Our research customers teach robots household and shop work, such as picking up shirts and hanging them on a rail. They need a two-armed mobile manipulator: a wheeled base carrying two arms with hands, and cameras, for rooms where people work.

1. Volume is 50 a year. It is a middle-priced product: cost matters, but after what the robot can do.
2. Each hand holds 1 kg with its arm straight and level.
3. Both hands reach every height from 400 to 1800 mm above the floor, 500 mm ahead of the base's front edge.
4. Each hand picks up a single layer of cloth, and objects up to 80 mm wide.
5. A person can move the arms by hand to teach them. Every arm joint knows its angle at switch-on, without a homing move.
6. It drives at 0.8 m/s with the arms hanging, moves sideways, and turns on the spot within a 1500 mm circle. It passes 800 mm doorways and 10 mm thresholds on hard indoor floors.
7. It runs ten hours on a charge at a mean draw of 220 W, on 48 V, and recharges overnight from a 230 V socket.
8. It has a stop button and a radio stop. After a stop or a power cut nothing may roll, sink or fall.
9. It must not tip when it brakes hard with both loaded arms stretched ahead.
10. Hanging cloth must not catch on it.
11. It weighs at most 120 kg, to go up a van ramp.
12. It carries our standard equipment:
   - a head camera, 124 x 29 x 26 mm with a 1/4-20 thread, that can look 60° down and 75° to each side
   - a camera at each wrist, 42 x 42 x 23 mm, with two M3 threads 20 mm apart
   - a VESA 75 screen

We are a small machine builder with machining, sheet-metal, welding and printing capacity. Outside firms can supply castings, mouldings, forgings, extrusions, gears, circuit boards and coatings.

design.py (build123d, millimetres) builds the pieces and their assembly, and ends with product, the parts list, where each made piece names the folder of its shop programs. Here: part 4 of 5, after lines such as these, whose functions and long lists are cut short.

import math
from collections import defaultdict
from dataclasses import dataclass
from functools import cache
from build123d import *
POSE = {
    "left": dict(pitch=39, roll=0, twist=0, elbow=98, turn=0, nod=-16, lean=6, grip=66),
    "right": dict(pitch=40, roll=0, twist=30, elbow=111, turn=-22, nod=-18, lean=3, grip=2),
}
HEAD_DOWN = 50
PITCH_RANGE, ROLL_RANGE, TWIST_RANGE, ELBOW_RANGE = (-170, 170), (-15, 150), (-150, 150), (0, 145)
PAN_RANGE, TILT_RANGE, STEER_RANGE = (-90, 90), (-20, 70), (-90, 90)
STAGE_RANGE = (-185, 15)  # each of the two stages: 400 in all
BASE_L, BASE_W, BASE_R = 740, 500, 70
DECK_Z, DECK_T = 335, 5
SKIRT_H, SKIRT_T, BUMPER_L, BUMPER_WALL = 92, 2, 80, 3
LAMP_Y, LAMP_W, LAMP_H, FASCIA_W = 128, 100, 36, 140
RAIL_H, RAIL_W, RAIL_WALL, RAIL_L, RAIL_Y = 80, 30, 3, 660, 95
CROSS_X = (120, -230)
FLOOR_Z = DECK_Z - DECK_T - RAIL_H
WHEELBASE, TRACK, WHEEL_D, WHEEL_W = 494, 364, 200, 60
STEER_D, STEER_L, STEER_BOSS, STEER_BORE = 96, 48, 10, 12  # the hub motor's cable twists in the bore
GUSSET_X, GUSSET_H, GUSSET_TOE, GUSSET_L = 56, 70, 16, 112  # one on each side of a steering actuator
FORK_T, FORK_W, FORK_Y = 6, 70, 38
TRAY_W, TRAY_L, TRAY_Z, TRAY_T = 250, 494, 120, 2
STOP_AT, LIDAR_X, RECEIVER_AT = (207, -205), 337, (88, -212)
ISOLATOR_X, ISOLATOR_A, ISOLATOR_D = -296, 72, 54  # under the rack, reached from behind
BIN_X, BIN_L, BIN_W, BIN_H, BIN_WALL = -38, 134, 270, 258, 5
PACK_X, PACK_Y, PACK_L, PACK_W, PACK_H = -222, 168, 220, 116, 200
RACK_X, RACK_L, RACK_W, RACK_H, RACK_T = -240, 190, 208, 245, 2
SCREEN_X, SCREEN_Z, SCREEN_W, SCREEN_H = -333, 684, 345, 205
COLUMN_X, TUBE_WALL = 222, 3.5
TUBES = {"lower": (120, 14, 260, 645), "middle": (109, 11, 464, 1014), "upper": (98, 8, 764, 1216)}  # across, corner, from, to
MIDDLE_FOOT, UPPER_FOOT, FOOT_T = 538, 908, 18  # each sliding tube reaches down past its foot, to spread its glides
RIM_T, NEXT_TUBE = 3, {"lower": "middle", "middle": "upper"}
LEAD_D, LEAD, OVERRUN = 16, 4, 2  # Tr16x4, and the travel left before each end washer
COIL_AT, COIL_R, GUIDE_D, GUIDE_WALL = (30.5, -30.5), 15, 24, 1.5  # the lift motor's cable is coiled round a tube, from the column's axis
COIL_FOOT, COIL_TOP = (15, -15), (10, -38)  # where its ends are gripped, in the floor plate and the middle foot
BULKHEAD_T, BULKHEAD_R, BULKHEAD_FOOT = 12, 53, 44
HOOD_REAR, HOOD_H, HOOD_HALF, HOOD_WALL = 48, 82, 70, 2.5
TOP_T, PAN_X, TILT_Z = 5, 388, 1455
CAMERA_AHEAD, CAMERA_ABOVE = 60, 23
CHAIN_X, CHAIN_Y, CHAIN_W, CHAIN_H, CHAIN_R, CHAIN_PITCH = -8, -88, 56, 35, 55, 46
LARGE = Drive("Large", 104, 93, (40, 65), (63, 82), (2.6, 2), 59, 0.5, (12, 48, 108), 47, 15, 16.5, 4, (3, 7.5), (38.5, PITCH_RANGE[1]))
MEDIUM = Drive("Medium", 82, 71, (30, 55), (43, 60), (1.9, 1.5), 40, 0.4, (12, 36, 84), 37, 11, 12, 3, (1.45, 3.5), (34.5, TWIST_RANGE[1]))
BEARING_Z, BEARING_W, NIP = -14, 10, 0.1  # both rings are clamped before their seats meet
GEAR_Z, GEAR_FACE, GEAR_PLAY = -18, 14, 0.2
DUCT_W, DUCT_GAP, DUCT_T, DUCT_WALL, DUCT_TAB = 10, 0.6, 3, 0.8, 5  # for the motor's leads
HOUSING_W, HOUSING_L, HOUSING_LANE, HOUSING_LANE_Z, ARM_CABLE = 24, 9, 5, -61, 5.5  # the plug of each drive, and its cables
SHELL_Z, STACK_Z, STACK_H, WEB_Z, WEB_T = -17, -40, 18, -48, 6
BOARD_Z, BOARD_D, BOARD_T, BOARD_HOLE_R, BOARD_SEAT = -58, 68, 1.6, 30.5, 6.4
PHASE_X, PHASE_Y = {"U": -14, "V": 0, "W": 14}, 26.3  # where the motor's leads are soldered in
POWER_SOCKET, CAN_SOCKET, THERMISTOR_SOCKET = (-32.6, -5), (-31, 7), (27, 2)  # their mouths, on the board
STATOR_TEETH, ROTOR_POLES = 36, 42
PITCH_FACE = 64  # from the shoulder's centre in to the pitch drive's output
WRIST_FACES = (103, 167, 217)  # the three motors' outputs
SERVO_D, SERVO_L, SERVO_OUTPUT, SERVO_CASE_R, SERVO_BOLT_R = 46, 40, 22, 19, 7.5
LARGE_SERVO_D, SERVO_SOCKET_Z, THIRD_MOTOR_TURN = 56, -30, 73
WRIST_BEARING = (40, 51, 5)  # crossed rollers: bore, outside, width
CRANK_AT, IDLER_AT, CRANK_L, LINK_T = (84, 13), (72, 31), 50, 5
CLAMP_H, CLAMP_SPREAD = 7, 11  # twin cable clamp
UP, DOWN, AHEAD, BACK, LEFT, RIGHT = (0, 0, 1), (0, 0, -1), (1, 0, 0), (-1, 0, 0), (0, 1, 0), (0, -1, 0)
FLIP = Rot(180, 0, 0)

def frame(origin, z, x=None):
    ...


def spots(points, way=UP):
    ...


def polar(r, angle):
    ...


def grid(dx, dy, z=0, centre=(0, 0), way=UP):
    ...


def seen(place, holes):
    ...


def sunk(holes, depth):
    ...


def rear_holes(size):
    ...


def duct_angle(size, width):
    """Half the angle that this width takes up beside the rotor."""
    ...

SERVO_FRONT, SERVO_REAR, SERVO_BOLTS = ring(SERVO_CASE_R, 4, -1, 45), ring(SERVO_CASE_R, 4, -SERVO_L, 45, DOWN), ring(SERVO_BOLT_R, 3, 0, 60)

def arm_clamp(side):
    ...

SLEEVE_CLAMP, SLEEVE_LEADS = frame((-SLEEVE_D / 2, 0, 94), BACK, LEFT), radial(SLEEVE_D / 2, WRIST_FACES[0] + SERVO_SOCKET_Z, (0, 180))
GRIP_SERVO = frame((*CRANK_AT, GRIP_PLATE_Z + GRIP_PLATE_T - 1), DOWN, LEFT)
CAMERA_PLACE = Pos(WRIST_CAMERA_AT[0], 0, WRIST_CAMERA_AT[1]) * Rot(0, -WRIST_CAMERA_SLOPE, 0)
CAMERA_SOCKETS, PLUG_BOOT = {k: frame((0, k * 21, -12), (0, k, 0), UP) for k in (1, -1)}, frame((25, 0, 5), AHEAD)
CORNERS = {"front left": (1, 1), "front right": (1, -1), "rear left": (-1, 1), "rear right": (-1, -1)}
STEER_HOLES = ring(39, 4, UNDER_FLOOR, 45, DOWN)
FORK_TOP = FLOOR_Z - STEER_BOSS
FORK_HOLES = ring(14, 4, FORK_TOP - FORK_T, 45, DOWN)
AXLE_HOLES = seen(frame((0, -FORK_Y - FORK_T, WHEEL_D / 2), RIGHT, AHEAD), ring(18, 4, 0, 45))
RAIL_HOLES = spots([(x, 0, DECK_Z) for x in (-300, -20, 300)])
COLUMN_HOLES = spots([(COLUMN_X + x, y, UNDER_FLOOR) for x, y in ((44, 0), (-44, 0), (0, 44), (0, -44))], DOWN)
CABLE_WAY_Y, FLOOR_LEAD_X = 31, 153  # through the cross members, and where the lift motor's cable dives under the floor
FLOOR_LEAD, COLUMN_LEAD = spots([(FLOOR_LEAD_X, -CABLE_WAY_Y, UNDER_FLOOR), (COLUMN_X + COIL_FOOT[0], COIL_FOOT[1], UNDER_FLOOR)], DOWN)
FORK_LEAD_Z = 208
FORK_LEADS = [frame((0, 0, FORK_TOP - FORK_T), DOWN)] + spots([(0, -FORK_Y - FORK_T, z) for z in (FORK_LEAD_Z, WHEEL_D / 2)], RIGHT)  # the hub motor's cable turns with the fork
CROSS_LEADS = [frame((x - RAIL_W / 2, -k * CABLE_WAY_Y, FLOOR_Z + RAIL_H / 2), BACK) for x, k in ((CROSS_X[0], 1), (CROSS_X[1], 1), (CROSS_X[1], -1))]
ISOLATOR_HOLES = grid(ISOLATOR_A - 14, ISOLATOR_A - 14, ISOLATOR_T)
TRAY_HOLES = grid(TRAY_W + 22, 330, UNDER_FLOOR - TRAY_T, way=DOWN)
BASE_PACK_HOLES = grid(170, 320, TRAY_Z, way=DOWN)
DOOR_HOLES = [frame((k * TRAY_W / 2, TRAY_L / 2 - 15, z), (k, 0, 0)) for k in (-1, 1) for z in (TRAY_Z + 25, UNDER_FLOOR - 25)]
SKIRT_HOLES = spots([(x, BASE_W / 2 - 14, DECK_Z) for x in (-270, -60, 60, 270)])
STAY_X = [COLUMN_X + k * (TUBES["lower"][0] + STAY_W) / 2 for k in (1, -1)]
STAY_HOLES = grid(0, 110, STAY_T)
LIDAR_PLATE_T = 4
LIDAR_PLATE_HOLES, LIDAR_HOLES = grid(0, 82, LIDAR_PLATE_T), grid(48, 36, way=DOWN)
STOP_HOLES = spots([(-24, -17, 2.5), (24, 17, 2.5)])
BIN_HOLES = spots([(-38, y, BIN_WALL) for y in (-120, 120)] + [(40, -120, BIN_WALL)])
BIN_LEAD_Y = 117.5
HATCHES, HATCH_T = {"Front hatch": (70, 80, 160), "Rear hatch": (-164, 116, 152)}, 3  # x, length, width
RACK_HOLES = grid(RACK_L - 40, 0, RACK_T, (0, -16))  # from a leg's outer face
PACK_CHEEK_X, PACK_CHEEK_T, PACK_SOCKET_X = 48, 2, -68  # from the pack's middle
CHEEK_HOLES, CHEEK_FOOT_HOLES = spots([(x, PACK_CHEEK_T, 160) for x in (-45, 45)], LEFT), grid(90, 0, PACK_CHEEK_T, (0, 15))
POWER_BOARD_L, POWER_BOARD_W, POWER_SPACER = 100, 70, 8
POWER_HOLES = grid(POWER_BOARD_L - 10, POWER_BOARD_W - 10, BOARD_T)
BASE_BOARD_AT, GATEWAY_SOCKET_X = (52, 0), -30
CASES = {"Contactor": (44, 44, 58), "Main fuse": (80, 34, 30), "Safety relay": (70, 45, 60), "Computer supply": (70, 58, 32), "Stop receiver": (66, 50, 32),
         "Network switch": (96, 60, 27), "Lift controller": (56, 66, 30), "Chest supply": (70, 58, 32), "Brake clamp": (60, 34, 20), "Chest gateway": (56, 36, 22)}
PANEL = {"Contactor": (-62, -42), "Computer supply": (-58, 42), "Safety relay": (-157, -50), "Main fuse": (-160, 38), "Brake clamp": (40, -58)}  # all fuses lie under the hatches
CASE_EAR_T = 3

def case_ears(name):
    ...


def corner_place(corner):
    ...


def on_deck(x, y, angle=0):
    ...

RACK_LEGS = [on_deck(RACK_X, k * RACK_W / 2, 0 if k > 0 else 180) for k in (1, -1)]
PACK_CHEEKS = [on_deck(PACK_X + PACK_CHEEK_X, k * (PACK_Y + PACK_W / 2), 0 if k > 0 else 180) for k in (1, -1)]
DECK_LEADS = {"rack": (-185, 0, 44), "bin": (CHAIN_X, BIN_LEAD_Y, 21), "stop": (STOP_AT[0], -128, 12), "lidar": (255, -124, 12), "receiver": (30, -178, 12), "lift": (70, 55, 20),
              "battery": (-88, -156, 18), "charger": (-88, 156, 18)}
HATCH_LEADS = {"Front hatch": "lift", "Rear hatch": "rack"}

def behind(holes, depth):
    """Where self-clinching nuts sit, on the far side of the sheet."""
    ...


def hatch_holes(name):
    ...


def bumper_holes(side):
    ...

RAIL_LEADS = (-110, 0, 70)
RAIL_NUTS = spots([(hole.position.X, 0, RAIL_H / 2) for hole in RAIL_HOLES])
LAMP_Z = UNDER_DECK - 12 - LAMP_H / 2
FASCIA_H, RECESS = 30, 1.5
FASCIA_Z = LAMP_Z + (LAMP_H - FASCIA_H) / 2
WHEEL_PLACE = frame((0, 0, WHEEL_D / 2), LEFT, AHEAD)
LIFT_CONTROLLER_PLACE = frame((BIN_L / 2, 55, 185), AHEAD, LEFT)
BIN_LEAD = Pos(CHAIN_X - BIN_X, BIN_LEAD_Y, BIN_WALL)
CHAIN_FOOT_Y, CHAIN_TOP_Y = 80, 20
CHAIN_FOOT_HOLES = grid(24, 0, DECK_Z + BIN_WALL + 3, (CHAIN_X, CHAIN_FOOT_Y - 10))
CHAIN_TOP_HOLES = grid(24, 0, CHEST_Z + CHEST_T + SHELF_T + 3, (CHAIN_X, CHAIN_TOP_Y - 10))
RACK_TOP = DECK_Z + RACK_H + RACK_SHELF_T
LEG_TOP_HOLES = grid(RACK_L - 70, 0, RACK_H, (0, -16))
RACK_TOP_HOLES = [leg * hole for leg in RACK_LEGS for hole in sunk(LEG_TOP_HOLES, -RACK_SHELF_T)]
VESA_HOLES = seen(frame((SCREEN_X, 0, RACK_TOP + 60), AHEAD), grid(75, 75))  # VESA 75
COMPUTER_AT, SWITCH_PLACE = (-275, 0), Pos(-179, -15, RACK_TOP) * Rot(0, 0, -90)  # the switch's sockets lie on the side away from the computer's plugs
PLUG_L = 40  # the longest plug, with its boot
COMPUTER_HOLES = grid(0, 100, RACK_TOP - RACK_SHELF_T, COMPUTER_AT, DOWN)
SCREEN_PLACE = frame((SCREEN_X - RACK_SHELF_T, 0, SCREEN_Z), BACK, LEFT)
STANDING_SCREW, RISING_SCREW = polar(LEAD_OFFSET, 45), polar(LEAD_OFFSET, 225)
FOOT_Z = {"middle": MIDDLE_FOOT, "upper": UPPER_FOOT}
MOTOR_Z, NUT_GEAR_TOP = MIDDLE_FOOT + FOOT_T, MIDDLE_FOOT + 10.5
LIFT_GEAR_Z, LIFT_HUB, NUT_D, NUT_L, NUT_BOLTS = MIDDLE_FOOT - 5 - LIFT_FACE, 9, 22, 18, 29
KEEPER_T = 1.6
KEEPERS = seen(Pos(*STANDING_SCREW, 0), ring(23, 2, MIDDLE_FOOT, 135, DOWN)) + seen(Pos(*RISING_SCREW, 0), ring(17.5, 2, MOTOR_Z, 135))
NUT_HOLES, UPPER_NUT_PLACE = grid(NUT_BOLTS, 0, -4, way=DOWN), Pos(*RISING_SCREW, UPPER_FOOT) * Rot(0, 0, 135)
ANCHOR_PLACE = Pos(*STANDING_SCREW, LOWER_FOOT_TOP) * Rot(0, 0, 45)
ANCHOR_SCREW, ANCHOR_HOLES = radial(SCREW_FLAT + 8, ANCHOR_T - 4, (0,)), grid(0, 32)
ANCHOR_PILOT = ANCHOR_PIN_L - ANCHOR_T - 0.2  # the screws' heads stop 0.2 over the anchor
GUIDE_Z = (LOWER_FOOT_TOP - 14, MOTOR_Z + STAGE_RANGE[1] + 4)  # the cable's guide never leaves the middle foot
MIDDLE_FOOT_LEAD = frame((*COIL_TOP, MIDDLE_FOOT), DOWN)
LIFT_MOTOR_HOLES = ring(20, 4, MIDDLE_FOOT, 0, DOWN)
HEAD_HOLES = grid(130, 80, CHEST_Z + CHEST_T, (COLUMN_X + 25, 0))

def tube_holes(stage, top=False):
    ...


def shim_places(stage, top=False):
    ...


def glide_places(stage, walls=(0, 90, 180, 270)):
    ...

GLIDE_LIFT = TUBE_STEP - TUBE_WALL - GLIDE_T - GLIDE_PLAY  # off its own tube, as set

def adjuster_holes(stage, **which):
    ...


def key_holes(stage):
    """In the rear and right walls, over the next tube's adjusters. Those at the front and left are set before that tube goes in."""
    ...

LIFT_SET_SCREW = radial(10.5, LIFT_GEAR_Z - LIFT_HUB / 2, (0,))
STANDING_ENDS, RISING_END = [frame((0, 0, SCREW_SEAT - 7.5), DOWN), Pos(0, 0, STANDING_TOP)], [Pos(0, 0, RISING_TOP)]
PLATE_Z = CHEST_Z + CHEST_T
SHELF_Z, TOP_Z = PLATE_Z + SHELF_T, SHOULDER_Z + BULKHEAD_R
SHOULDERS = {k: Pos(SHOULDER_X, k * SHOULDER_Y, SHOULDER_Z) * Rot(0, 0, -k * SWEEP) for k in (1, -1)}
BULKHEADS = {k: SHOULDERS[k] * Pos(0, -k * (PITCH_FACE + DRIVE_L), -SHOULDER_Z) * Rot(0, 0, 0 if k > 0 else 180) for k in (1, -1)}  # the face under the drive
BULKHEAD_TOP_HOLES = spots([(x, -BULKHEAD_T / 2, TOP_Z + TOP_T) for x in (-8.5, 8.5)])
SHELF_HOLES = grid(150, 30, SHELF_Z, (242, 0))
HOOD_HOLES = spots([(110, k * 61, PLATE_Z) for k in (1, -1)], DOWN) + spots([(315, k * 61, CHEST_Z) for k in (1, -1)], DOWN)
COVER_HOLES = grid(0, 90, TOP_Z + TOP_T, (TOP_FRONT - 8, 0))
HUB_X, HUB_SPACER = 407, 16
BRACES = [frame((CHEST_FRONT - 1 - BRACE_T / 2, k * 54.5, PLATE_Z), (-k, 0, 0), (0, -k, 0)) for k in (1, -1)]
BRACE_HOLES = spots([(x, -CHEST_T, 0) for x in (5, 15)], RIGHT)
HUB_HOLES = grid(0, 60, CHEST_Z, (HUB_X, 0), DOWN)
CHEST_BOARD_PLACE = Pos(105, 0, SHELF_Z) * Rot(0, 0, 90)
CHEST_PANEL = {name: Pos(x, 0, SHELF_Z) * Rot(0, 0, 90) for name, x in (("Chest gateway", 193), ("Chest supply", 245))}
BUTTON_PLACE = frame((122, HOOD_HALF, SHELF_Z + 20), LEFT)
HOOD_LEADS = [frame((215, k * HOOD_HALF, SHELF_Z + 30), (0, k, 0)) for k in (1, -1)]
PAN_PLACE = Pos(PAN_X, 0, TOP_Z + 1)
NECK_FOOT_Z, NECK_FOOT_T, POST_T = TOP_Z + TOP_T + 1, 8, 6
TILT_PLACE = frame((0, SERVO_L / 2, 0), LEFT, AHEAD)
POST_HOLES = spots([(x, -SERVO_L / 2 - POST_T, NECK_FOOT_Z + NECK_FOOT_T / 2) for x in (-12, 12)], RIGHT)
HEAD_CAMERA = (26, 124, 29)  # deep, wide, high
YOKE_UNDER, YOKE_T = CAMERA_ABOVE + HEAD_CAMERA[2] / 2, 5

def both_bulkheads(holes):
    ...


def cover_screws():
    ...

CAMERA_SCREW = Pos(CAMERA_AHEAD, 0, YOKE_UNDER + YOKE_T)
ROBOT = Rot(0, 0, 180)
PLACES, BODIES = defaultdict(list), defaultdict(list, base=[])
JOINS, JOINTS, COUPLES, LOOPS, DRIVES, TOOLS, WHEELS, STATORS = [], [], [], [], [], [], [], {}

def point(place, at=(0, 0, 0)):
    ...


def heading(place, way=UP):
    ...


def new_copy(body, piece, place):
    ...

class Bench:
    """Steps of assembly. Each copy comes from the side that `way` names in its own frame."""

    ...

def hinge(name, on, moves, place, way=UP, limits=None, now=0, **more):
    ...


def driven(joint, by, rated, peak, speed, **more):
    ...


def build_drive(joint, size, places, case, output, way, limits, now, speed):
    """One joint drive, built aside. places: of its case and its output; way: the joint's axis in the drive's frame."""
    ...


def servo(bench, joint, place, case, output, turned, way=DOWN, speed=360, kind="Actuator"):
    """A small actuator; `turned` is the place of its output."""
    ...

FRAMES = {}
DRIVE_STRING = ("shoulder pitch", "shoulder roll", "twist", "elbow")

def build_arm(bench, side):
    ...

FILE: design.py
def build_pitch_drive(side, output):
    k = 1 if side == "left" else -1
    case = ROBOT * SHOULDERS[k] * frame((0, -k * PITCH_FACE, 0), (0, k, 0), AHEAD)
    bench = build_drive(f"{side} shoulder pitch", LARGE, (case, output), "chest", f"{side} shoulder", (0, 0, k), PITCH_RANGE, POSE[side]["pitch"], 180)
    bench.put("chest", "Bulkhead", ROBOT * BULKHEADS[k], RIGHT)
    bench.screws("chest", "Countersunk screw M3x20", case, sunk(rear_holes(LARGE), -BULKHEAD_T))
    return bench


def build_frame(bench):
    floor = bench.put("base", "Floor plate", ROBOT)
    height = FLOOR_Z + RAIL_H / 2
    rails = [bench.put("base", "Rail", ROBOT * Pos(0, k * RAIL_Y, height), weld=floor) for k in (1, -1)]  # MIG, stitched
    members = [bench.put("base", "Cross member", ROBOT * Pos(x, 0, height) * Rot(0, 0, 90), travel=100, weld=rails) for x in CROSS_X]
    for end, k in CORNERS.values():
        for dx in (-GUSSET_X, GUSSET_X):
            bench.put("base", "Gusset", ROBOT * frame((end * WHEELBASE / 2 + dx, k * (RAIL_Y + RAIL_W / 2), FLOOR_Z), (k, 0, 0), (0, k, 0)), (1, 1, 0), weld=[floor, rails[k < 0]])
    for k, rail in zip((1, -1), rails):
        bench.inserts("base", "Rivet nut M6", ROBOT * Pos(0, k * RAIL_Y, height), RAIL_NUTS, rail, "crimp")
        bench.inserts("base", "Cable sleeve 25", ROBOT, spots([(x, k * (RAIL_Y + RAIL_W / 2), height) for x in RAIL_LEADS], (0, k, 0)), rail, travel=40)
    bench.inserts("base", "Cable sleeve 25", ROBOT, CROSS_LEADS[:1], members[0], travel=40)
    bench.inserts("base", "Cable sleeve 25", ROBOT, CROSS_LEADS[1:], members[1], travel=40)
    for corner in CORNERS:
        place, fork, wheel = ROBOT * corner_place(corner), f"{corner} fork", f"{corner} wheel"
        driven(f"{corner} steering", bench.unit(place, ("base", "Steering case"), (fork, "Steering output")), 11, 22, 180)
        bench.screws("base", "Cap screw M5x12", place, STEER_HOLES)
        bench.inserts(fork, "Cable bush 12", place, FORK_LEADS, bench.put(fork, "Fork", place, DOWN))
        bench.screws(fork, "Cap screw M6x16", place, FORK_HOLES)
        axle, hub, tyre = bench.unit(place * WHEEL_PLACE, (fork, "Wheel axle"), (wheel, "Wheel hub"), (wheel, "Tyre"))
        bench.screws(fork, "Cap screw M6x16", place, AXLE_HOLES)
        hinge(f"{corner} steering", "base", fork, place * Pos(0, 0, FLOOR_Z), UP, STEER_RANGE)
        hinge(wheel, fork, wheel, ROBOT * Pos(corner_place(corner).position + Vector(0, 0, WHEEL_D / 2)), LEFT)
        driven(wheel, (axle, hub), 5, 15, 580, brake=True)
        WHEELS.append([wheel, tyre])
    bench.inserts("base", "Cable bush 12", ROBOT, [FLOOR_LEAD], floor)
    bench.inserts("base", "Strain relief", ROBOT, [COLUMN_LEAD], floor)
    for name, at in PANEL.items():
        fit_cased(bench, "base", name, ROBOT * Pos(*at, FLOOR_Z), "Cap screw M4x8")
    fit_power_board(bench, "base", ROBOT * Pos(*BASE_BOARD_AT, FLOOR_Z))


def fit_cased(bench, body, name, place, screw):
    bench.put(body, name, place, travel=100)
    bench.screws(body, screw, place, case_ears(name))


def fit_power_board(bench, body, place):
    bench.screws(body, "Spacer 8", place, sunk(POWER_HOLES, BOARD_T))
    bench.put(body, "Power board", place * Pos(0, 0, POWER_SPACER))
    bench.screws(body, "Cap screw M3x14", place, sunk(POWER_HOLES, -POWER_SPACER))


def build_column():
    bench, axis, middle = Bench("column"), ROBOT * Pos(COLUMN_X, 0, 0), "middle stage"
    motor, rising, nut = axis * Rot(0, 0, 135), axis * Pos(*RISING_SCREW, 0) * Rot(0, 0, 225), axis * Pos(*STANDING_SCREW, 0) * Rot(0, 0, 45)
    foot = bench.put(middle, "Middle foot", axis)
    upper_races = bench.bearing("Bearing 6000", rising * Pos(0, 0, MOTOR_Z - 8), middle, "rising screw")
    lower_races = bench.bearing("Bearing 6805", nut * Pos(0, 0, MIDDLE_FOOT), middle, "lift nut", DOWN)
    bench.screws(middle, "Keeper washer", axis, KEEPERS)
    bench.screws(middle, "Button screw M4x8", axis, sunk(KEEPERS, -KEEPER_T))
    nut_gear = bench.put("lift nut", "Nut gear", nut, DOWN, press=lower_races[1])
    bench.put("lift nut", "Circlip 25", nut * Pos(0, 0, MIDDLE_FOOT + 7), travel=30, snap=nut_gear)
    by = bench.step([new_copy(middle, "Lift motor", axis), new_copy("lift motor", "Lift motor shaft", motor)], axis, UP, 80)
    bench.screws(middle, "Cap screw M4x20", axis, sunk(LIFT_MOTOR_HOLES, 6))
    upper_screw, upper_nut = bench.step([new_copy("rising screw", "Rising screw", rising), new_copy("chest", "Upper nut", axis * UPPER_NUT_PLACE)], axis, UP, 80)
    bench.put("rising screw", "Circlip 10", rising * Pos(0, 0, MOTOR_Z - 8) * FLIP, travel=50, snap=upper_screw)
    gears = []
    for body, place in (("lift motor", motor), ("rising screw", rising)):
        gears.append(bench.put(body, "Lift gear", place, DOWN))
        bench.screws(body, "Set screw M4x6", place, LIFT_SET_SCREW)
    standing, flange = axis * Pos(*STANDING_SCREW, 0) * Rot(0, 0, 45), nut * Pos(0, 0, LIFT_GEAR_Z - LIFT_HUB)
    lower_screw, lower_nut = bench.step([new_copy("base", "Standing screw", standing), new_copy("lift nut", "Lower nut", flange)], axis, DOWN, 80)
    bench.screws("lift nut", "Countersunk screw M3x10", flange, NUT_HOLES)
    JOINS.extend([[upper_races[0], foot, "press"], [lower_races[0], foot, "press"], [upper_races[1], upper_screw, "press"]])
    bench.put(middle, "Strain relief", axis * MIDDLE_FOOT_LEAD, press=foot)
    feet = {"middle": foot, "upper": bench.put("chest", "Upper foot", axis)}
    under_foot = [new_copy("chest", "Countersunk screw M3x10", hole) for hole in seen(axis * UPPER_NUT_PLACE, NUT_HOLES)]
    bench.steps.append({"put": under_foot, "path": [[0, 0, -30], [round(100 * v, 1) for v in heading(axis, (*RISING_SCREW, 0))]]})  # brought in from the side, between the two feet
    for body, end in (("base", standing * STANDING_ENDS[1]), ("rising screw", rising * RISING_END[0])):  # neither nut can run off its screw
        bench.put(body, "Stop washer", end, travel=30)
        bench.screws(body, "Cap screw M6x12", end, [Pos(0, 0, 1.6)])
    anchor, sole = axis * ANCHOR_PLACE, Bench("lower foot")
    bench.put("base", "Screw anchor", anchor, DOWN)
    bench.screws("base", "Cap screw M6x16", anchor, [FLIP])
    bench.screws("base", "Set screw M5x8", anchor, ANCHOR_SCREW)
    feet["lower"] = sole.put("base", "Lower foot", axis)
    sole.put("base", "Cable guide", axis * Pos(*COIL_AT, 0), glue=feet["lower"])
    bench.fit(sole, axis, DOWN, GUIDE_Z[1] - GUIDE_Z[0] + 10)
    pins = [new_copy("base", "Shoulder screw 6x16", hole) for hole in seen(anchor, sunk(ANCHOR_HOLES, ANCHOR_PILOT))]
    bench.steps.append({"put": pins, "path": [[0, 0, 30], [round(100 * v, 1) for v in heading(anchor, AHEAD)]]})  # from the side too
    for stage, body in (("upper", "chest"), ("middle", middle), ("lower", "base")):
        bench.inserts(body, "Peel shim", axis, shim_places(stage), feet[stage], "glue")
        section = bench.put(body, f"{stage.title()} tube", axis, travel=TUBES["upper"][3] - TUBES[stage][2] + 10)
        bench.screws(body, "Countersunk screw M4x10", axis, tube_holes(stage))
        if stage != "lower":
            bench.screws(body, "Glide adjuster", axis, sunk(adjuster_holes(stage), -GLIDE_LIFT))
            bench.inserts(body, "Glide", axis, sunk(glide_places(stage), -GLIDE_LIFT), section)
        if stage in NEXT_TUBE:
            bench.inserts(body, "Blanking plug", axis, key_holes(stage), section)
            bench.put(body, f"{stage.title()} rim", axis, travel=TUBES["upper"][3] - TUBES[stage][3] + 10, glue=section)
    head = Bench("column head")
    head.inserts("chest", "Peel shim", axis, shim_places("upper", True), head.put("chest", "Column head", axis), "glue")
    bench.fit(head, axis, travel=80)
    bench.screws("chest", "Countersunk screw M4x10", axis, tube_holes("upper", True))
    for name, on, moves in (("lower stage", "base", middle), ("lift", middle, "chest")):
        JOINTS.append({"name": name, "type": "slide", "on": on, "moves": moves, "at": point(axis, (0, 0, FOOT_Z["upper" if name == "lift" else "middle"])), "axis": list(UP), "range": list(STAGE_RANGE)})
    for name, place in (("lift motor", motor), ("rising screw", rising), ("lift nut", nut)):
        hinge(name, middle, name, place * Pos(0, 0, LIFT_GEAR_Z))
    COUPLES.extend([
        {"follows": "rising screw", "drive": "lift", "ratio": -360 / LEAD, "between": [upper_screw, upper_nut], "unit": True},
        {"follows": "lift motor", "drive": "rising screw", "ratio": -1, "between": gears},
        {"follows": "lift nut", "drive": "lift motor", "ratio": -1, "between": [nut_gear, gears[0]]},
        {"follows": "lower stage", "drive": "lift nut", "ratio": -LEAD / 360, "between": [lower_nut, lower_screw], "unit": True},  # left hand
    ])
    driven("lift", by, 800, 1600, 26, brake=True)  # 3 N m on two screws, 35% efficient; both stages together move at twice this speed
    return bench


def build_deck(bench):
    deck = bench.put("base", "Deck", ROBOT)
    for name, (x, y, d) in DECK_LEADS.items():
        if name not in ("bin", *HATCH_LEADS.values()):
            bench.put("base", f"Cable bush {d}", ROBOT * on_deck(x, y), press=deck)
    place = ROBOT * on_deck(ISOLATOR_X, 0)
    bench.put("base", "Isolator", place)
    bench.screws("base", "Button screw M4x10", place, ISOLATOR_HOLES)
    for name, lead in HATCH_LEADS.items():
        (*at, d), place = DECK_LEADS[lead], ROBOT * on_deck(0, 0)
        bench.inserts("base", f"Cable bush {d}", place, [Pos(*at, HATCH_T)], bench.put("base", name, place))
        bench.screws("base", "Countersunk screw M4x8", place, hatch_holes(name))
    bench.screws("base", "Countersunk screw M6x16", ROBOT, [Pos(0, k * RAIL_Y, 0) * hole for hole in RAIL_HOLES for k in (1, -1)])
    bench.fit(build_column(), ROBOT, travel=150)
    bench.screws("base", "Cap screw M8x20", ROBOT, COLUMN_HOLES)
    for x in STAY_X:
        bench.put("base", "Column stay", ROBOT * on_deck(x, 0), (x - COLUMN_X, 0, 40))
        bench.screws("base", "Cap screw M5x10", ROBOT * on_deck(x, 0), STAY_HOLES)
    tray = Bench("battery box")
    tray.put("base", "Battery tray", ROBOT)
    tray.put("base", "Base battery", ROBOT, travel=140)
    tray.screws("base", "Button screw M5x10", ROBOT, BASE_PACK_HOLES)
    for end in (ROBOT, ROBOT * Rot(0, 0, 180)):
        tray.clinched("Battery door", end, behind(DOOR_HOLES, 2 * TRAY_T), LEFT)
        tray.screws("base", "Button screw M4x6", end, DOOR_HOLES)
    bench.fit(tray, ROBOT, DOWN)
    bench.screws("base", "Button screw M4x6", ROBOT, TRAY_HOLES)
    for end in (ROBOT, ROBOT * Rot(0, 0, 180)):
        bench.clinched("Side panel", end, behind(SKIRT_HOLES, DECK_T + SKIRT_T), LEFT)
        bench.screws("base", "Countersunk screw M4x10", end, SKIRT_HOLES)
        halves = []
        for name, k in (("Left", 1), ("Right", -1)):
            bumper = Bench(f"bumper {len(PLACES['Lamp strip']) + 1}")
            halves.append(bumper.put("base", f"{name} bumper", end))
            bumper.inserts("base", "Insert M4x6", end, sunk(bumper_holes(k), DECK_T), halves[-1])
            bumper.put("base", "Lamp strip", end * frame((BASE_L / 2 - RECESS, k * LAMP_Y, LAMP_Z), AHEAD, LEFT), glue=halves[-1])
            bench.fit(bumper, end, AHEAD)
            bench.screws("base", "Countersunk screw M4x10", end, bumper_holes(k))
        bench.put("base", "Fascia", end * frame((BASE_L / 2 - RECESS, 0, FASCIA_Z), AHEAD, LEFT), glue=halves)

    lidar, place = Bench("lidar"), ROBOT * on_deck(LIDAR_X, 0)
    lidar.put("base", "Lidar plate", place)
    lidar.unit(place * Pos(0, 0, LIDAR_PLATE_T), ("base", "Lidar body"), ("base", "Lidar dome"))
    lidar.screws("base", "Countersunk screw M3x8", place, LIDAR_HOLES)
    bench.fit(lidar, place)
    bench.screws("base", "Cap screw M4x8", place, LIDAR_PLATE_HOLES)
    place = ROBOT * on_deck(*STOP_AT)
    bench.put("base", "Stop box", place)
    bench.screws("base", "Cap screw M4x8", place, STOP_HOLES)
    bench.unit(place, ("base", "Stop lid"), ("base", "Stop head"))
    fit_cased(bench, "base", "Stop receiver", ROBOT * on_deck(*RECEIVER_AT), "Cap screw M4x8")

    for leg in RACK_LEGS:
        bench.clinched("Rack leg", ROBOT * leg, behind(LEG_TOP_HOLES, RACK_T), UP)
        bench.screws("base", "Button screw M4x6", ROBOT * leg, RACK_HOLES)
    bench.put("base", "Rack shelf", ROBOT)
    bench.screws("base", "Countersunk screw M4x8", ROBOT, RACK_TOP_HOLES)
    bench.unit(ROBOT * SCREEN_PLACE, ("base", "Screen"), ("base", "Screen glass"))
    bench.screws("base", "Button screw M4x8", ROBOT, VESA_HOLES)
    bench.put("base", "Computer", ROBOT)
    bench.screws("base", "Button screw M4x8", ROBOT, COMPUTER_HOLES)
    fit_cased(bench, "base", "Network switch", ROBOT * SWITCH_PLACE, "Cap screw M3x6")
    bench.put("base", "Charger", ROBOT * on_deck(PACK_X, PACK_Y), LEFT, 140)
    pack, *fittings = bench.unit(ROBOT * on_deck(PACK_X, -PACK_Y), ("base", "Deck battery"), ("base", "Battery gauge"), ("base", "Battery plug"), way=RIGHT, travel=140)
    JOINS.extend([fitting, pack, "glue"] for fitting in fittings)  # both are built into the pack by its maker
    for cheek in PACK_CHEEKS:
        bench.put("base", "Pack cheek", ROBOT * cheek, LEFT)
        bench.screws("base", "Button screw M4x6", ROBOT * cheek, CHEEK_FOOT_HOLES)
        bench.screws("base", "Button screw M4x8", ROBOT * cheek, CHEEK_HOLES)
    tub, place = Bench("bin"), ROBOT * on_deck(BIN_X, 0)
    name = tub.put("base", "Chain bin", place)
    tub.inserts("base", "Insert M3x4", place * LIFT_CONTROLLER_PLACE, sunk(case_ears("Lift controller"), CASE_EAR_T), name)
    tub.inserts("base", "Insert M3x4", ROBOT, sunk(CHAIN_FOOT_HOLES, 3), name)
    tub.inserts("base", "Cable sleeve 20", place, [BIN_LEAD], name)
    fit_cased(tub, "base", "Lift controller", place * LIFT_CONTROLLER_PLACE, "Cap screw M3x8")
    bench.fit(tub, place, travel=280)
    bench.screws("base", "Button screw M4x10", place, BIN_HOLES)


def build_chest(bench):
    bench.put("chest", "Chest plate", ROBOT)
    bench.screws("chest", "Countersunk screw M6x20", ROBOT, HEAD_HOLES)
    bench.put("chest", "Chest shelf", ROBOT)
    bench.screws("chest", "Button screw M5x12", ROBOT, SHELF_HOLES)
    fit_power_board(bench, "chest", ROBOT * CHEST_BOARD_PLACE)
    for name, place in CHEST_PANEL.items():
        fit_cased(bench, "chest", name, ROBOT * place, "Cap screw M3x6")
    bench.screws("chest", "Spacer 16", ROBOT, grid(0, 60, PLATE_Z, (HUB_X, 0)))
    bench.put("chest", "USB hub", ROBOT)
    bench.screws("chest", "Cap screw M3x30", ROBOT, HUB_HOLES)
    for brace in BRACES:
        bench.put("chest", "Chest brace", ROBOT * brace, LEFT)
        bench.screws("chest", "Cap screw M3x16", ROBOT * brace, BRACE_HOLES)
    bench.put("base", "Cable chain", ROBOT, travel=280)
    bench.screws("base", "Cap screw M3x6", ROBOT, CHAIN_FOOT_HOLES, travel=280)
    bench.screws("chest", "Cap screw M3x6", ROBOT, CHAIN_TOP_HOLES)
    hood = Bench("hood")
    name = hood.put("chest", "Hood", ROBOT)
    hood.inserts("chest", "Insert M3x4", ROBOT, spots([(h.position.X, h.position.Y, SHELF_Z) for h in HOOD_HOLES], DOWN), name)
    hood.inserts("chest", "Cable bush 16", ROBOT, HOOD_LEADS, name)
    hood.put("chest", "Push button", ROBOT * BUTTON_PLACE)
    hood.put("chest", "Button nut", ROBOT * BUTTON_PLACE * Pos(0, 0, -HOOD_WALL), DOWN, 40)
    bench.fit(hood, ROBOT)
    bench.screws("chest", "Cap screw M3x8", ROBOT, HOOD_HOLES[:2])
    bench.screws("chest", "Cap screw M3x20", ROBOT, HOOD_HOLES[2:])

def build_head():
    bench, pan = Bench("head"), ROBOT * Pos(PAN_X, 0, 0)
    tilt = pan * Pos(0, 0, TILT_Z)
    looking = tilt * Rot(0, HEAD_DOWN, 0)
    bench.put("chest", "Top plate", ROBOT)
    servo(bench, "head pan", ROBOT * PAN_PLACE, "chest", "neck", ROBOT * PAN_PLACE, speed=120)
    bench.screws("chest", "Countersunk screw M3x10", ROBOT * PAN_PLACE, sunk(SERVO_FRONT, -TOP_T))
    cover = Bench("chest cover")
    cover.inserts("chest", "Insert M3x4", ROBOT, sunk(COVER_HOLES, TOP_T), cover.put("chest", "Chest cover", ROBOT))
    bench.fit(cover, ROBOT, DOWN)
    bench.screws("chest", "Countersunk screw M3x10", ROBOT, COVER_HOLES)
    bench.put("neck", "Neck foot", pan)
    bench.screws("neck", "Cap screw M3x16", ROBOT * PAN_PLACE, sunk(SERVO_BOLTS, TOP_Z + 4 - NECK_FOOT_Z - NECK_FOOT_T))
    bench.put("neck", "Neck post", pan, RIGHT)
    bench.screws("neck", "Cap screw M4x12", pan, POST_HOLES)
    servo(bench, "head tilt", tilt * TILT_PLACE, "neck", "head", looking * TILT_PLACE, UP, 120)
    bench.screws("neck", "Countersunk screw M3x12", tilt * TILT_PLACE, sunk(SERVO_REAR, -POST_T))
    camera = Bench("head camera")
    camera.put("head", "Camera yoke", looking)
    camera.unit(looking * Pos(CAMERA_AHEAD, 0, CAMERA_ABOVE), ("head", "Head camera"), ("head", "Head camera glass"), way=DOWN)
    camera.put("head", "Camera screw", looking * CAMERA_SCREW)
    bench.fit(camera, looking, LEFT)
    bench.screws("head", "Cap screw M3x10", looking * TILT_PLACE, sunk(SERVO_BOLTS, -YOKE_T))
    hinge("head pan", "chest", "neck", ROBOT * PAN_PLACE, UP, PAN_RANGE)
    hinge("head tilt", "neck", "head", tilt, LEFT, TILT_RANGE, HEAD_DOWN)
    FRAMES["head"] = dict(neck=pan, head=looking)
    return bench


def build_robot():
    bench = Bench()
    build_frame(bench)
    build_deck(bench)
    build_chest(bench)
    for side in POSE:
        build_arm(bench, side)
    bench.fit(build_head(), ROBOT)
    bench.screws("chest", "Countersunk screw M4x12", ROBOT, both_bulkheads(BULKHEAD_TOP_HOLES))
    bench.screws("chest", "Button screw M3x16", ROBOT, cover_screws())
    return bench.steps


def copies(name, piece):
    return [place * piece for place in PLACES[name]]


ALUMINIUM, HARD_ALUMINIUM, SHEET, STEEL = "aluminium 6061-T6", "aluminium 7075-T6", "aluminium 5052-H32", "mild steel S235"
BLACK, BRIGHT, COLUMN_GREY, RIM_GREY = "#222226 anodised aluminium", "aluminium", "#a9aaaf anodised aluminium", "#c4c5c9 anodised aluminium"
FRAME, WHITE, BLACK_PRINT = "#1f2023 paint", "#e8e9ec paint", "#2a2a2d plastic"
MOTORS = {s: f"frameless outer-rotor motor, stator {s.stator[1]} x {STACK_H}, {STATOR_TEETH} slots, {ROTOR_POLES} poles of N42SH, 48 V, {s.torque[0]} N m, with thermistor" for s in (LARGE, MEDIUM)}
GEAR_SETS = {s: f"planetary reducer set {s.ratio}:1, module {s.module}, {s.teeth[0]}/{s.teeth[1]}/{s.teeth[2]} teeth, {GEAR_FACE} wide, case-hardened, sun shifted +0.4" for s in (LARGE, MEDIUM)}
ROLLERS = {s: f"crossed roller bearing {s.bearing[0]} x {s.bearing[1]} x {BEARING_W}, split outer ring" for s in (LARGE, MEDIUM)}
WRIST_ROLLERS = "slim crossed roller bearing {} x {} x {}".format(*WRIST_BEARING)
CAN_DRIVER = "CAN driver with a terminator that can be switched in"
ACTUATOR = f"servo actuator 46 x 40, 48 V, 10:1, 2 N m, absolute encoder and {CAN_DRIVER}"
LARGE_ACTUATOR = f"servo actuator 56 x 40, 48 V, 10:1, 3 N m, absolute encoder and {CAN_DRIVER}"
STEERING = "hollow-shaft steering actuator 96 x 48, bore 12, 48 V, 6:1, 11 N m, absolute encoder and CAN driver"
HUB_MOTOR = f"hub motor wheel 200 x 60, 48 V 150 W, with a 4.5 N m spring brake and {CAN_DRIVER}"
GATEWAY = "four channels, switched terminators, and stop and button inputs"
LIFT_MOTOR = "brushless planetary gear motor 52 mm, 48 V 150 W, 400 rpm, 3 N m, Hall sensors and multi-turn encoder, with a spring brake that holds 1.5 N m at the output"
LEFT_SCREW, RIGHT_SCREW = "lead screw Tr16x4 left hand, 289 long, ends machined, with flanged bronze nut", "lead screw Tr16x4, 429 long, ends machined, with flanged bronze nut"
DECK_BATTERY = "lithium battery 48 V 20 Ah with protection board, thermistor, main switch and gauge"
STOP = "boxed mushroom stop button 68 mm, two opening contacts, 24 V 3 A"
LIDAR, SCREEN = "lidar 360 degrees, 12 V 7 W", "portable screen 15.6 inch, 12 V 10 W"
HEAD_EYE, WRIST_EYE = "depth camera 124 x 29 x 26, USB", "depth camera 42 x 42 x 23, USB"
BALL_JOINT = "axial ball joint, ball 10, stud M5, polymer socket 18"
PIVOT_THREAD = [{"male": True, "d": 3, "pitch": 0.5, "from": [0, 0, 0], "to": [0, 0, -5]}]
SCREW_STANDARDS = {"Cap": "ISO4762", "Countersunk": "ISO10642", "Button": "ISO7380", "Set": "ISO4026"}


def made(name, material, finish):
    return {"folder": name.lower().replace(" ", "_"), "material": material, "finish": finish}


def bought(what, material, finish, grams, tapped=None):
    return {"bought": what, "material": material, "finish": finish, "grams": grams, **({"threads": tapped} if tapped else {})}


# ================================================================ cables
JACKET = "black rubber"


def via(body, place, *points):
    return [(body, Vector(point(place, at))) for at in points]


def cable(d, *stretches, finish=JACKET):
    stops = [stop for stretch in stretches for stop in stretch]
    legs = [(b - a).normalized() for (_, a), (_, b) in zip(stops, stops[1:])]
    ways = [(a + b).normalized() for a, b in zip(legs[:1] + legs, legs + legs[-1:])]
    return {"d": d, "finish": finish, "through": [[body, [round(v, 2) for v in at], [round(v, 3) for v in way]] for (body, at), way in zip(stops, ways)]}


def terminal(name, place, along=0, plug=8):
    """Into a cased unit's row of terminals, from above."""
    _, width, height = CASES[name]
    return [tuple(point(place, (along, width / 2 - 9, height + dz))) for dz in (plug, -2)]


def can_tails(body, place, *outlets):
    """The CAN pair leaves each cable over its power plug, for the socket beside it."""
    top = POWER_SPACER + BOARD_T
    return [cable(1.5, via(body, place, (x, side * 22, top + 20), (x, side * 28, top + 14), (x, side * 29.5, top + 4))) for x, side in outlets]


def clamped(body, place, side, way):
    return via(body, place, *[(side * CLAMP_SPREAD / 2, way * along, CLAMP_H / 2) for along in (-8, -5, 5, 8)])


def base_cables():
    base = lambda *points: via("base", ROBOT, *points)
    into = lambda name, along=0: terminal(name, Pos(*PANEL[name], FLOOR_Z), along)
    out = lambda name, along=0: into(name, along)[::-1]
    down = lambda hole, dx=0, dy=0: [(DECK_LEADS[hole][0] + dx, DECK_LEADS[hole][1] + dy, DECK_Z + dz) for dz in (10, -10)]
    board = lambda x, y: [(BASE_BOARD_AT[0] + x, BASE_BOARD_AT[1] + y, FLOOR_Z + POWER_SPACER + BOARD_T + dz) for dz in (20, 9)]
    inward = lambda k, side, dx=0, dz=0: [(RAIL_LEADS[k] + dx, side * (RAIL_Y + dy), FLOOR_Z + RAIL_H / 2 + dz) for dy in (20, -20)]
    outward = lambda *hole: inward(*hole)[::-1]
    switch = lambda along: terminal("Network switch", SWITCH_PLACE, along, 24)
    socket = lambda y: [(COMPUTER_AT[0] + 48 + dx, y, RACK_TOP + 36) for dx in (PLUG_L, -4)]
    up_the_rack = lambda y, dx=0, lean=0: [*down("rack", dx, y)[::-1], (-135 + dx / 2, y, 500), (-120 + dx / 2, y + lean, 600)]
    arch = lambda x, y, along: [(x, y, 636), ((x + switch(along)[0][0]) / 2, (y + switch(along)[0][1]) / 2, 656), *switch(along)]  # over from x, y, and down into the switch
    lift = lambda along: terminal("Lift controller", on_deck(BIN_X, 0) * LIFT_CONTROLLER_PLACE, along)

    def to_the_isolator(side, lane):
        """Through the rear cross member. Each battery has one circuit: in on the lower lane, out on the upper."""
        y, z, stud = side * CABLE_WAY_Y, FLOOR_Z + RAIL_H / 2 + 5.5 * lane, ISOLATOR_X + 12 * lane
        return [(CROSS_X[1] + 20, y, z), (CROSS_X[1] - 20, y, z), (stud + 17, side * 24, 284 + 7 * lane), (stud, side * 12, DECK_Z - 30)]

    leads = [
        cable(10, base((-70, 160, TRAY_Z + TRAY_T + 100), (-70, 160, 250), (-95, 145, 282), *inward(0, 1, 2, -5), (-122, 50, 290), (-150, 31, 288), (-185, 31, 286), *to_the_isolator(1, -1))),
        cable(10, base(*to_the_isolator(1, 1)[::-1], (-196, 38, 300), *into("Main fuse", -24))),
        cable(10, base((PACK_X + PACK_SOCKET_X, -PACK_Y, DECK_Z + PACK_H + 54), (PACK_X + PACK_SOCKET_X, -PACK_Y, 630), (-250, -195, 645), (-120, -185, 620), (-90, -165, 500), *down("battery"), (-98, -138, 294), *inward(0, -1, 4, -4),
                       (-106, -44, 280), (-130, -16, 274), (-180, -18, 280), *to_the_isolator(-1, -1))),
        cable(10, base(*to_the_isolator(-1, 1)[::-1], (-190, -18, 292), (-176, 12, 300), (-172, 36, 304), *into("Main fuse", -12))),
        cable(7, base((PACK_X + PACK_L / 2, PACK_Y, 440), (-98, PACK_Y, 438), (-88, 160, 400), *down("charger"), (-100, 138, 302), *inward(0, 1, -2, 6), (-128, 64, 306), (-152, 54, 304), *into("Main fuse"))),
        cable(12, base(*out("Main fuse", 22), (-122, 30, 308), (-96, 4, 322), (-68, -18, 326), *into("Contactor", -1))),
        cable(12, base(*out("Contactor", 11), (-34, -22, 326), (0, -6, 308), *board(-38, 0))),
        cable(5, base(*out("Main fuse", 10), (-138, 54, 314), (-98, 60, 308), *into("Computer supply", -22))),
        cable(4, base(*out("Computer supply", -16), (-86, 40, 304), (-116, 0, 310), (-130, -22, 322), *into("Safety relay", 22))),
        cable(4, base(*out("Safety relay", 16), (-128, -36, 324), (-90, -32, 324), *into("Contactor", -10))),
        cable(5, base((STOP_AT[0] + 2, STOP_AT[1] + 10, DECK_Z + 29), (STOP_AT[0], STOP_AT[1] + 24, DECK_Z + 15), (STOP_AT[0], STOP_AT[1] + 44, DECK_Z + 14), (STOP_AT[0], -138, DECK_Z + 20), *down("stop"),
                      (180, -126, 316), (-60, -124, 312), (-100, -128, 302), *inward(0, -1, -2, 7), (-116, -64, 312), (-136, -50, 322), *into("Safety relay", 8))),
        cable(4, base(*terminal("Stop receiver", on_deck(*RECEIVER_AT), -15)[::-1], (52, -186, 378), (34, -179, 360), *down("receiver"), (0, -160, 312), (-90, -146, 280), *inward(0, -1, -5, -3),
                      (-115, -62, 300), (-124, -58, 318), (-146, -52, 322), *into("Safety relay", 2))),
        cable(4, base(*out("Safety relay", -20), (-180, -26, 322), *up_the_rack(-12, 9, -22), *arch(-117, -37, 24))),  # the stop, to the base's gateway
        cable(6, base((LIDAR_X, -32.5, DECK_Z + 18), (LIDAR_X, -60, DECK_Z + 20), (315, -105, 375), (270, -122, 372), *down("lidar"), (225, -134, 318), (180, -140, 308), (120, -136, 300), (78, -128, 294), *inward(2, -1, -4, 5),
                      (20, -62, 312), (-30, -2, 300), (-130, -4, 292), (-170, -8, 308), *up_the_rack(-12), *arch(-119, -10, -14)), finish="#e3b800 rubber"),
        cable(6, base(*out("Computer supply", -10), (-84, 46, 318), (-160, 22, 318), *up_the_rack(12, 0, 26), (-142, 44, 620), *socket(44))),
        cable(4, base(*out("Computer supply", -4), (-84, 50, 314), (-120, 42, 322), (-170, 30, 322), *up_the_rack(6, -9, -48), *arch(-124, -47, 33))),
        cable(5, base(*socket(-44)[::-1], (-174, -45, 624), (-170, -47, 642), (-166, -40, 662), (-159, -22, 658), *switch(2))),
        cable(5, base(*socket(22)[::-1], (-173, 27, 624), (-172, 48, 632), (-190, 82, 632), (-240, 150, 625), (-300, 205, 618), (-338, 200, 622), (SCREEN_X - 8, 185, 625), (SCREEN_X - 8, SCREEN_W / 2, 625))),
        cable(5, base(*arch(-117, -27, 15)[::-1], *up_the_rack(-4, 8, -20)[::-1], (-150, 4, 300), (-40, 6, 294), (5, 16, 294), *board(GATEWAY_SOCKET_X, 22))),
        cable(4, base(*board(26, -22)[::-1], (70, -38, 290), *into("Brake clamp", 12))),
        *can_tails("base", ROBOT * Pos(*BASE_BOARD_AT, FLOOR_Z), (-13, -1), (13, -1), (-13, 1), (13, 1), (26, 1)),
        cable(6, base(*board(26, 22)[::-1], (70, 44, 305), *down("lift", -4)[::-1], (85, 46, 440), (84, 46, 520), *lift(-8))),
    ]
    column, y = ROBOT * Pos(COLUMN_X, 0, 0), -CABLE_WAY_Y
    coil = [tuple(Vector(*COIL_AT, 282 + 5.9 * k) + Vector(polar(COIL_R, 88 - 59 * k))) for k in range(41)]  # a retractile cord: 6.6 turns, 33 high when solid, and 51 at the foot of the stroke
    leads.append(cable(5, base(*lift(8)[::-1], (88, 64, 520), (88, 62, 440), *down("lift", 4), (80, 30, 308), (88, y + 12, 294), (100, y, 290), (138, y, 290), (151, y, 275), (FLOOR_LEAD_X, y, 254), (FLOOR_LEAD_X, y, 242), (175, y + 3, 224)),
                       via("base", column, (-5, -19, 224), (*COIL_FOOT, 243), (*COIL_FOOT, 262), (19.5, -15, 275), *coil[:21]),
                       via("middle stage", column, *coil[21:], (14.3, -40, MIDDLE_FOOT - 14), (*COIL_TOP, MIDDLE_FOOT - 2), (*COIL_TOP, MOTOR_Z + 4), (*COIL_TOP, MOTOR_Z + 70), (6, -23.3, MOTOR_Z + 100))))
    for corner, (end, side) in CORNERS.items():
        place, k, x, y = ROBOT * corner_place(corner), 2 if end > 0 else 1, end * WHEELBASE / 2, side * TRACK / 2
        z, reach, lid, leg = FLOOR_Z + 26, STEER_D / 2 - 8, FLOOR_Z + STEER_L, -FORK_Y - FORK_T
        leads += [
            cable(6, base(*board(end * 13, side * 22)[::-1], (RAIL_LEADS[k] + 4 - 8 * (end > 0), side * 52, 294), *outward(k, side, 4 * end, -5), (end * 100, side * 150, 280), (x - end * 70, y, z), (x - end * reach, y, z))),
            cable(6, base((x + end * reach, y, z), (x + end * 52, y, z), (x + end * 68, y, z + 16), (x + end * 50, y, lid + 16), (x + end * 20, y, lid + 20), (x, y, lid + 2), (x, y, lid - 8)),
                  via(f"{corner} fork", place, (0, 0, FORK_TOP), (0, 0, FORK_TOP - FORK_T - 2), (0, -18, FORK_LEAD_Z + 5), (0, -FORK_Y + 2, FORK_LEAD_Z), (0, leg - 2, FORK_LEAD_Z), (0, leg - 20, FORK_LEAD_Z - 20), (0, leg - 14, 154),
                      (0, leg - 20, WHEEL_D / 2 + 20), (0, leg - 2, WHEEL_D / 2), (0, -25, WHEEL_D / 2))),
            cable(3, base(*out("Computer supply", 8 + 6 * end + 3 * side), (-76, 66 if side > 0 else 30, 312), (-110, 58, 300) if side > 0 else (-98, -30, 304), *outward(0, side, 8 if side < 0 else -7, 3.5 + 1.5 * end if side < 0 else -2 + 2 * end),
                          (-110 + end * 25, side * 142, 308), (-110 + end * 70, side * 148, 314), (x, side * (LAMP_Y + 20), 314), (end * 340, side * (LAMP_Y + 20), LAMP_Z), (end * (BASE_L / 2 - RECESS), side * (LAMP_Y + 20), LAMP_Z))),
        ]
    foot, top = DECK_Z + BIN_WALL + CHAIN_H / 2, SHELF_Z + CHAIN_H / 2
    bend = CHAIN_R * (1 - math.sqrt(0.5))

    def up_the_chain(dx, *in_sleeve):
        x = CHAIN_X + dx
        return (base(*down("bin", *in_sleeve)[::-1], (x, BIN_LEAD_Y - 14, foot), (x, CHAIN_FOOT_Y, foot), (x, CHAIN_Y + CHAIN_R, foot), (x, CHAIN_Y + bend, foot + bend), (x, CHAIN_Y, foot + CHAIN_R), (x, CHAIN_Y, foot + 2 * CHAIN_R))
                + via("chest", ROBOT, (x, CHAIN_Y, top - 2 * CHAIN_R), (x, CHAIN_Y, top - CHAIN_R), (x, CHAIN_Y + bend, top - bend), (x, CHAIN_Y + CHAIN_R, top), (x, CHAIN_TOP_Y, top), (x + 18, 50 - dx, top - 3), (HOOD_REAR - 6, 24 - dx, top - 4), (HOOD_REAR + 12, 22 - dx, top - 4)))

    chest = lambda *points: via("chest", ROBOT, *points)
    return leads + [
        cable(10, base(*board(38, 0)[::-1], (74, 10, 304), (20, 50, 302), *outward(1, 1, 4, 4), (0, 126, 305)), up_the_chain(7, 4, 0), chest((78, 0, 1288), (96, -28, 1294), *chest_plug(-38, 0))),
        cable(5, base(*arch(-117, 14, -30)[::-1], *up_the_rack(4, 8, 8)[::-1], (-150, 12, 308), (-30, 16, 312), (-8, 56, 300), *outward(1, 1, -5, 6), (-10, 129, 308)), up_the_chain(-2, -6.4, 0), chest((76, 12, 1296), (150, 4, 1306), *gateway(14))),
        cable(4, base(*out("Safety relay", -12), (-164, -20, 324), (-120, 8, 316), (-30, 28, 318), (-14, 60, 292), *outward(1, 1, -7, 0), (-14, 124, 302)), up_the_chain(-7, -3.4, -5.2),  # the stop and 12 V, to the chest's gateway
              chest((78, 20, 1292), (150, -4, 1302), *gateway(6))),
        cable(5, base(*socket(0)[::-1], (-175, 1, 624), (-171, 4, 644), (-164, 7, 666), (-144, 7, 673), (-126, 4, 654), *up_the_rack(-4, -9, 4)[::-1], (-160, -2, 312), (-100, 14, 324), (-26, 22, 324), (-10, 60, 286), *outward(1, 1, -3, -6), (-16, 132, 298)), up_the_chain(-12, -3.4, 5.2),
              chest((85, 36, 1296), (200, 20, 1312), (330, 10, 1300), *usb_socket(0))),
    ]


def gateway(along):
    return terminal("Chest gateway", CHEST_PANEL["Chest gateway"], along)


def chest_plug(x, y):
    return [tuple(point(CHEST_BOARD_PLACE, (x, y, POWER_SPACER + BOARD_T + dz))) for dz in (20, 9)]


def usb_socket(y):
    return [(HUB_X - dx, y, PLATE_Z + HUB_SPACER + 11) for dx in (30, 11)]


def drive_plug(joint, lane):
    """Into a drive's plug housing."""
    body, place, size = STATORS[joint]
    return via(body, place, *[(-size.outside / 2 - out, lane * HOUSING_LANE, HOUSING_LANE_Z) for out in (HOUSING_L + 8, HOUSING_L, 2)])


def arm_cables(side):
    k, at = 1 if side == "left" else -1, FRAMES[side]
    on = lambda body, place, sign: lambda *points: via(body, place, *[(x, sign * y, z) for x, y, z in points])  # y outward
    chest, root = on("chest", ROBOT, k), on("chest", ROBOT * SHOULDERS[k], k)
    shoulder, yoke, upper = (on(f"{side} {body}", at[key], k) for body, key in (("shoulder", "shoulder"), ("yoke", "yoke"), ("upper arm", "upper")))
    forearm, hand = on(f"{side} forearm", at["forearm"], -k), on(f"{side} hand", at["hand"], 1)
    outer, third = on(f"{side} outer link", at["links"][0], 1), on(f"{side} middle link", at["links"][1] * Rot(0, 0, THIRD_MOTOR_TURN), 1)
    lanes = dict(zip(DRIVE_STRING, (k, -k, -k, k)))
    into = lambda joint: drive_plug(f"{side} {joint}", lanes[joint])
    out = lambda joint: drive_plug(f"{side} {joint}", -lanes[joint])[::-1]
    first, second, last = (face + SERVO_SOCKET_Z for face in WRIST_FACES)
    seat, grip_z = SERVO_D / 2 - 6, GRIP_SERVO.position.Z - SERVO_SOCKET_Z
    clamps = lambda lane: (clamped(f"{side} upper arm", at["upper"] * arm_clamp(k), lane, k), clamped(f"{side} forearm", at["forearm"] * SLEEVE_CLAMP, -k * lane, -1))
    grip_clamps, eye_clamps, large_seat = clamps(1), clamps(-1), LARGE_SERVO_D / 2 - 6
    hood = lambda dx: [(HOOD_LEADS[0].position.X + dx, HOOD_HALF + dy, HOOD_LEADS[0].position.Z) for dy in (-10, 6)]
    return [
        cable(ARM_CABLE, via("chest", ROBOT, *chest_plug(k * 13, -22)[::-1]), chest((150, 26, 1298), (200, 42, 1290), *hood(3), (240, 118, 1290), (286, 146, 1306)), into("shoulder pitch")),
        cable(ARM_CABLE, out("shoulder pitch"), root((-100, -122, 26), (-104, -112, 76), (-70, -98, 118)), shoulder((-62, -76, 124), (-34, -58, 106)), into("shoulder roll")),
        cable(ARM_CABLE, out("shoulder roll"), shoulder((-27, -26, 98), (-34, 16, 100), (-42, 72, 44)), yoke((-34, 90, -25), (-14, 84, -66)), into("twist")),
        cable(ARM_CABLE, out("twist"), yoke((8, 80, -92), (8, 92, -130)), upper((2, 92, -190), (-24, 70, -255), (-66, 42, -292), (-78, 28, -314)), into("elbow")),
        cable(ARM_CABLE, out("elbow"), upper((-74, 30, -350)), forearm((-88, 34, -6), (-104, 14, 42), (-78, 0, 72), (-42, 0, first), (-seat, 0, first))),
        cable(5, forearm((seat, 0, first), (38, 0, first), (66, 0, 88), (98, k * 8, 124)), outer((0, 100, 164), (0, 72, 160), (0, 52, 141), (0, 36, second), (0, large_seat, second))),
        cable(5, outer((0, -large_seat, second), (0, -42, second), (-12, -72, 142), (-46, -78, 164), (-68, -44, 186)), third((46, 0, last), (seat, 0, last))),
        cable(4.5, via("chest", ROBOT, *chest_plug(k * 26, -22)[::-1]), chest((160, 38, 1290), (196, 48, 1284), *hood(-3), (226, 112, 1262), (262, 128, 1170), (310, 150, 1170), (338, 190, 1270)), shoulder((-74, -8, -10)),
              upper((-54, 14, -130), (-48, 18, -230)), grip_clamps[0], upper((-56, 12, -318), (-60, 10, -342)), forearm((-64, 16, -36), (-80, 18, 24), (-50, 9, 70)), grip_clamps[1], forearm((-66, 14, 118), (-112, 22, 165), (-104, 14, 222), (-62, k * 40, 288)), hand((25, 56, 24), (66, 62, grip_z), (CRANK_AT[0], CRANK_AT[1] + 31, grip_z), (CRANK_AT[0], CRANK_AT[1] + seat, grip_z))),
        cable(3, hand(*[(CRANK_AT[0], CRANK_AT[1] - r, grip_z + dz) for r, dz in ((seat, 0), (28, 0), (36, 8.5), (28, 17), (17, 17))])),
        cable(4, via("chest", ROBOT, *usb_socket(k * 34)[::-1]), chest((356, 40, 1290), (338, 60, 1345), (350, 95, 1392), (385, 150, 1408)), shoulder((-55, 10, 72), (-72, 48, 10)), upper((-62, 50, -110), (-48, 28, -190), (-48, 9, -255)), eye_clamps[0],
              upper((-58, 2, -340)), forearm((-62, -2, -38), (-76, -10, 24), (-50, -9, 70)), eye_clamps[1], forearm((-56, -4, 124), (-84, 30, 175), (-25, 58, 225), (38, 40, 250), (84, 16, 282)),
              via(f"{side} hand", at["hand"] * CAMERA_PLACE, (-58, k * 28, 46), (-20, k * 26, 46)), via(f"{side} hand", at["hand"] * CAMERA_PLACE * CAMERA_SOCKETS[k] * PLUG_BOOT, (0, 0, 8), (0, 0, 0), (0, 0, -8))),
    ]


def head_cables():
    chest, neck, head = (lambda *points, body=body, place=place: via(body, place, *points) for body, place in (("chest", ROBOT), ("neck", FRAMES["head"]["neck"]), ("head", FRAMES["head"]["head"])))
    seat, z, y = SERVO_D / 2 - 6, PAN_PLACE.position.Z + SERVO_SOCKET_Z, SERVO_L / 2 + SERVO_SOCKET_Z
    supply = lambda along: terminal("Chest supply", CHEST_PANEL["Chest supply"], along)
    return [
        cable(5, chest(*chest_plug(GATEWAY_SOCKET_X, 22)[::-1], (104, -28, 1302), (160, -18, 1300), *gateway(-10))),
        cable(4.5, chest(*chest_plug(26, 22)[::-1], (110, 20, 1304), (220, 4, 1318), (320, 0, 1320), (350, 0, z - 2), (PAN_X - seat, 0, z))),
        cable(4.5, chest((PAN_X + seat, 0, z), (PAN_X + 30, 0, z), (PAN_X + 36, -20, z - 4), (PAN_X + 10, -42, z - 2), (352, -34, 1348), (334, -24, 1385)), neck((-62, -16, 1425), (-38, y, TILT_Z - 2), (-seat, y, TILT_Z))),
        cable(4, chest(*usb_socket(17)[::-1], (356, 20, 1290), (340, 24, 1345), (326, 26, 1392)), neck((-52, 36, 1450), (-14, 50, 1490)), head((20, 52, 40), (CAMERA_AHEAD - 28, 44, CAMERA_ABOVE + 2), (CAMERA_AHEAD - HEAD_CAMERA[0] / 2, 44, CAMERA_ABOVE))),
        *can_tails("chest", ROBOT * CHEST_BOARD_PLACE, (-26, -1), (-13, -1), (13, -1), (26, -1), (26, 1)),
        cable(5, chest(*chest_plug(13, 22)[::-1], (125, 30, 1300), (200, 22, 1304), *supply(15))),
        cable(4, chest(*supply(-15)[::-1], (250, -17, 1304), (340, -17, 1288), *usb_socket(-17))),
        cable(3, chest((BUTTON_PLACE.position.X, HOOD_HALF - 14, BUTTON_PLACE.position.Z), (BUTTON_PLACE.position.X - 3, 48, 1280), (100, 30, 1294), *chest_plug(0, 22))),
    ]


PLUG_LEVEL = BOARD_Z - BOARD_T - 2.5  # of the plugs on a driver board


def motor_leads(body, place, size):
    """The three phases and the thermistor's pair run in the lead duct to the driver board. In the plug housing, both cables share the two plugs."""
    winding, wall, rim = size.stator[1] / 2 - 1, size.rotor_d / 2 + DUCT_GAP + DUCT_WALL + 1.1, SHELL_Z - 1.9

    def lead(d, across, finish, *rest):
        way = ((winding - 0.5, rim), (wall - 1.6, rim), (wall - 0.4, rim - 0.4), (wall, rim - 1.8), (wall, rim - 6), (wall, WEB_Z + 4), (wall, WEB_Z))
        return cable(d, via(body, place, *[(*polar(r, 270 + duct_angle(size, 2 * across)), z) for r, z in way], *rest), finish=finish)

    phases = [lead(1.7, across, "black plastic", (0.55 * x + across, -0.52 * (PHASE_Y + wall), WEB_Z - 4.5), (x, -PHASE_Y, BOARD_Z + 2), (x, -PHASE_Y, BOARD_Z)) for across, x in zip((-2.8, -0.9, 1), PHASE_X.values())]
    edge, (x, y) = BOARD_D / 2 + 0.75, THERMISTOR_SOCKET
    thermistor = lead(1, 2.8, "white plastic", (*polar(edge - 0.4, 290), WEB_Z - 4), (*polar(edge, 310), BOARD_Z + 1), (*polar(edge, 314), BOARD_Z - 2), (*polar(edge - 0.4, 330), PLUG_LEVEL - 1), (x + 5, -y - 3, PLUG_LEVEL), (x, -y, PLUG_LEVEL))
    plugs = [cable(d, via(body, place, (-size.outside / 2 - 2, -math.copysign(HOUSING_LANE, y), PLUG_LEVEL), (x, -y, PLUG_LEVEL))) for d, (x, y) in ((4, POWER_SOCKET), (2, CAN_SOCKET))]
    return [*phases, thermistor, *plugs]


def harness():
    return base_cables() + arm_cables("left") + arm_cables("right") + head_cables() + [lead for stator in STATORS.values() for lead in motor_leads(*stator)]


ARM_AXES = {"pitch": "shoulder pitch", "roll": "shoulder roll", "twist": "twist", "elbow": "elbow", "grip": "grip"}


def arms(wrist=(0, 0, 0), **angles):
    """Both arms alike, at those angles from the hanging arm."""
    moves = {f"{side} {ARM_AXES[axis]}": angle - POSE[side][axis] for side in POSE for axis, angle in angles.items()}
    return moves | {f"{side} wrist {n}": k * angle for side, k in zip(POSE, (1, -1)) for n, angle in enumerate(wrist, 1)}


ON_THE_SPOT = round(math.degrees(math.atan2(WHEELBASE, TRACK)))  # steering that turns the base about its middle
AT_REST = {"lift": 0, "head pan": 0, "head tilt": 0, **{f"{corner} steering": 0 for corner in CORNERS}, **{f"{side} {axis}": 0 for side in POSE for axis in ARM_AXES.values()}, **arms()}
ARRIVE = {**AT_REST, "roll": 300, "head pan": -25, "head tilt": -30, **arms(grip=66)}
REACH = {**ARRIVE, "lift": -80, "head pan": 0, "head tilt": 5, **arms((0, 20, -10), pitch=-6, roll=16, twist=10, elbow=70)}
TAKE = {**REACH, **arms((0, 20, -10), grip=0)}
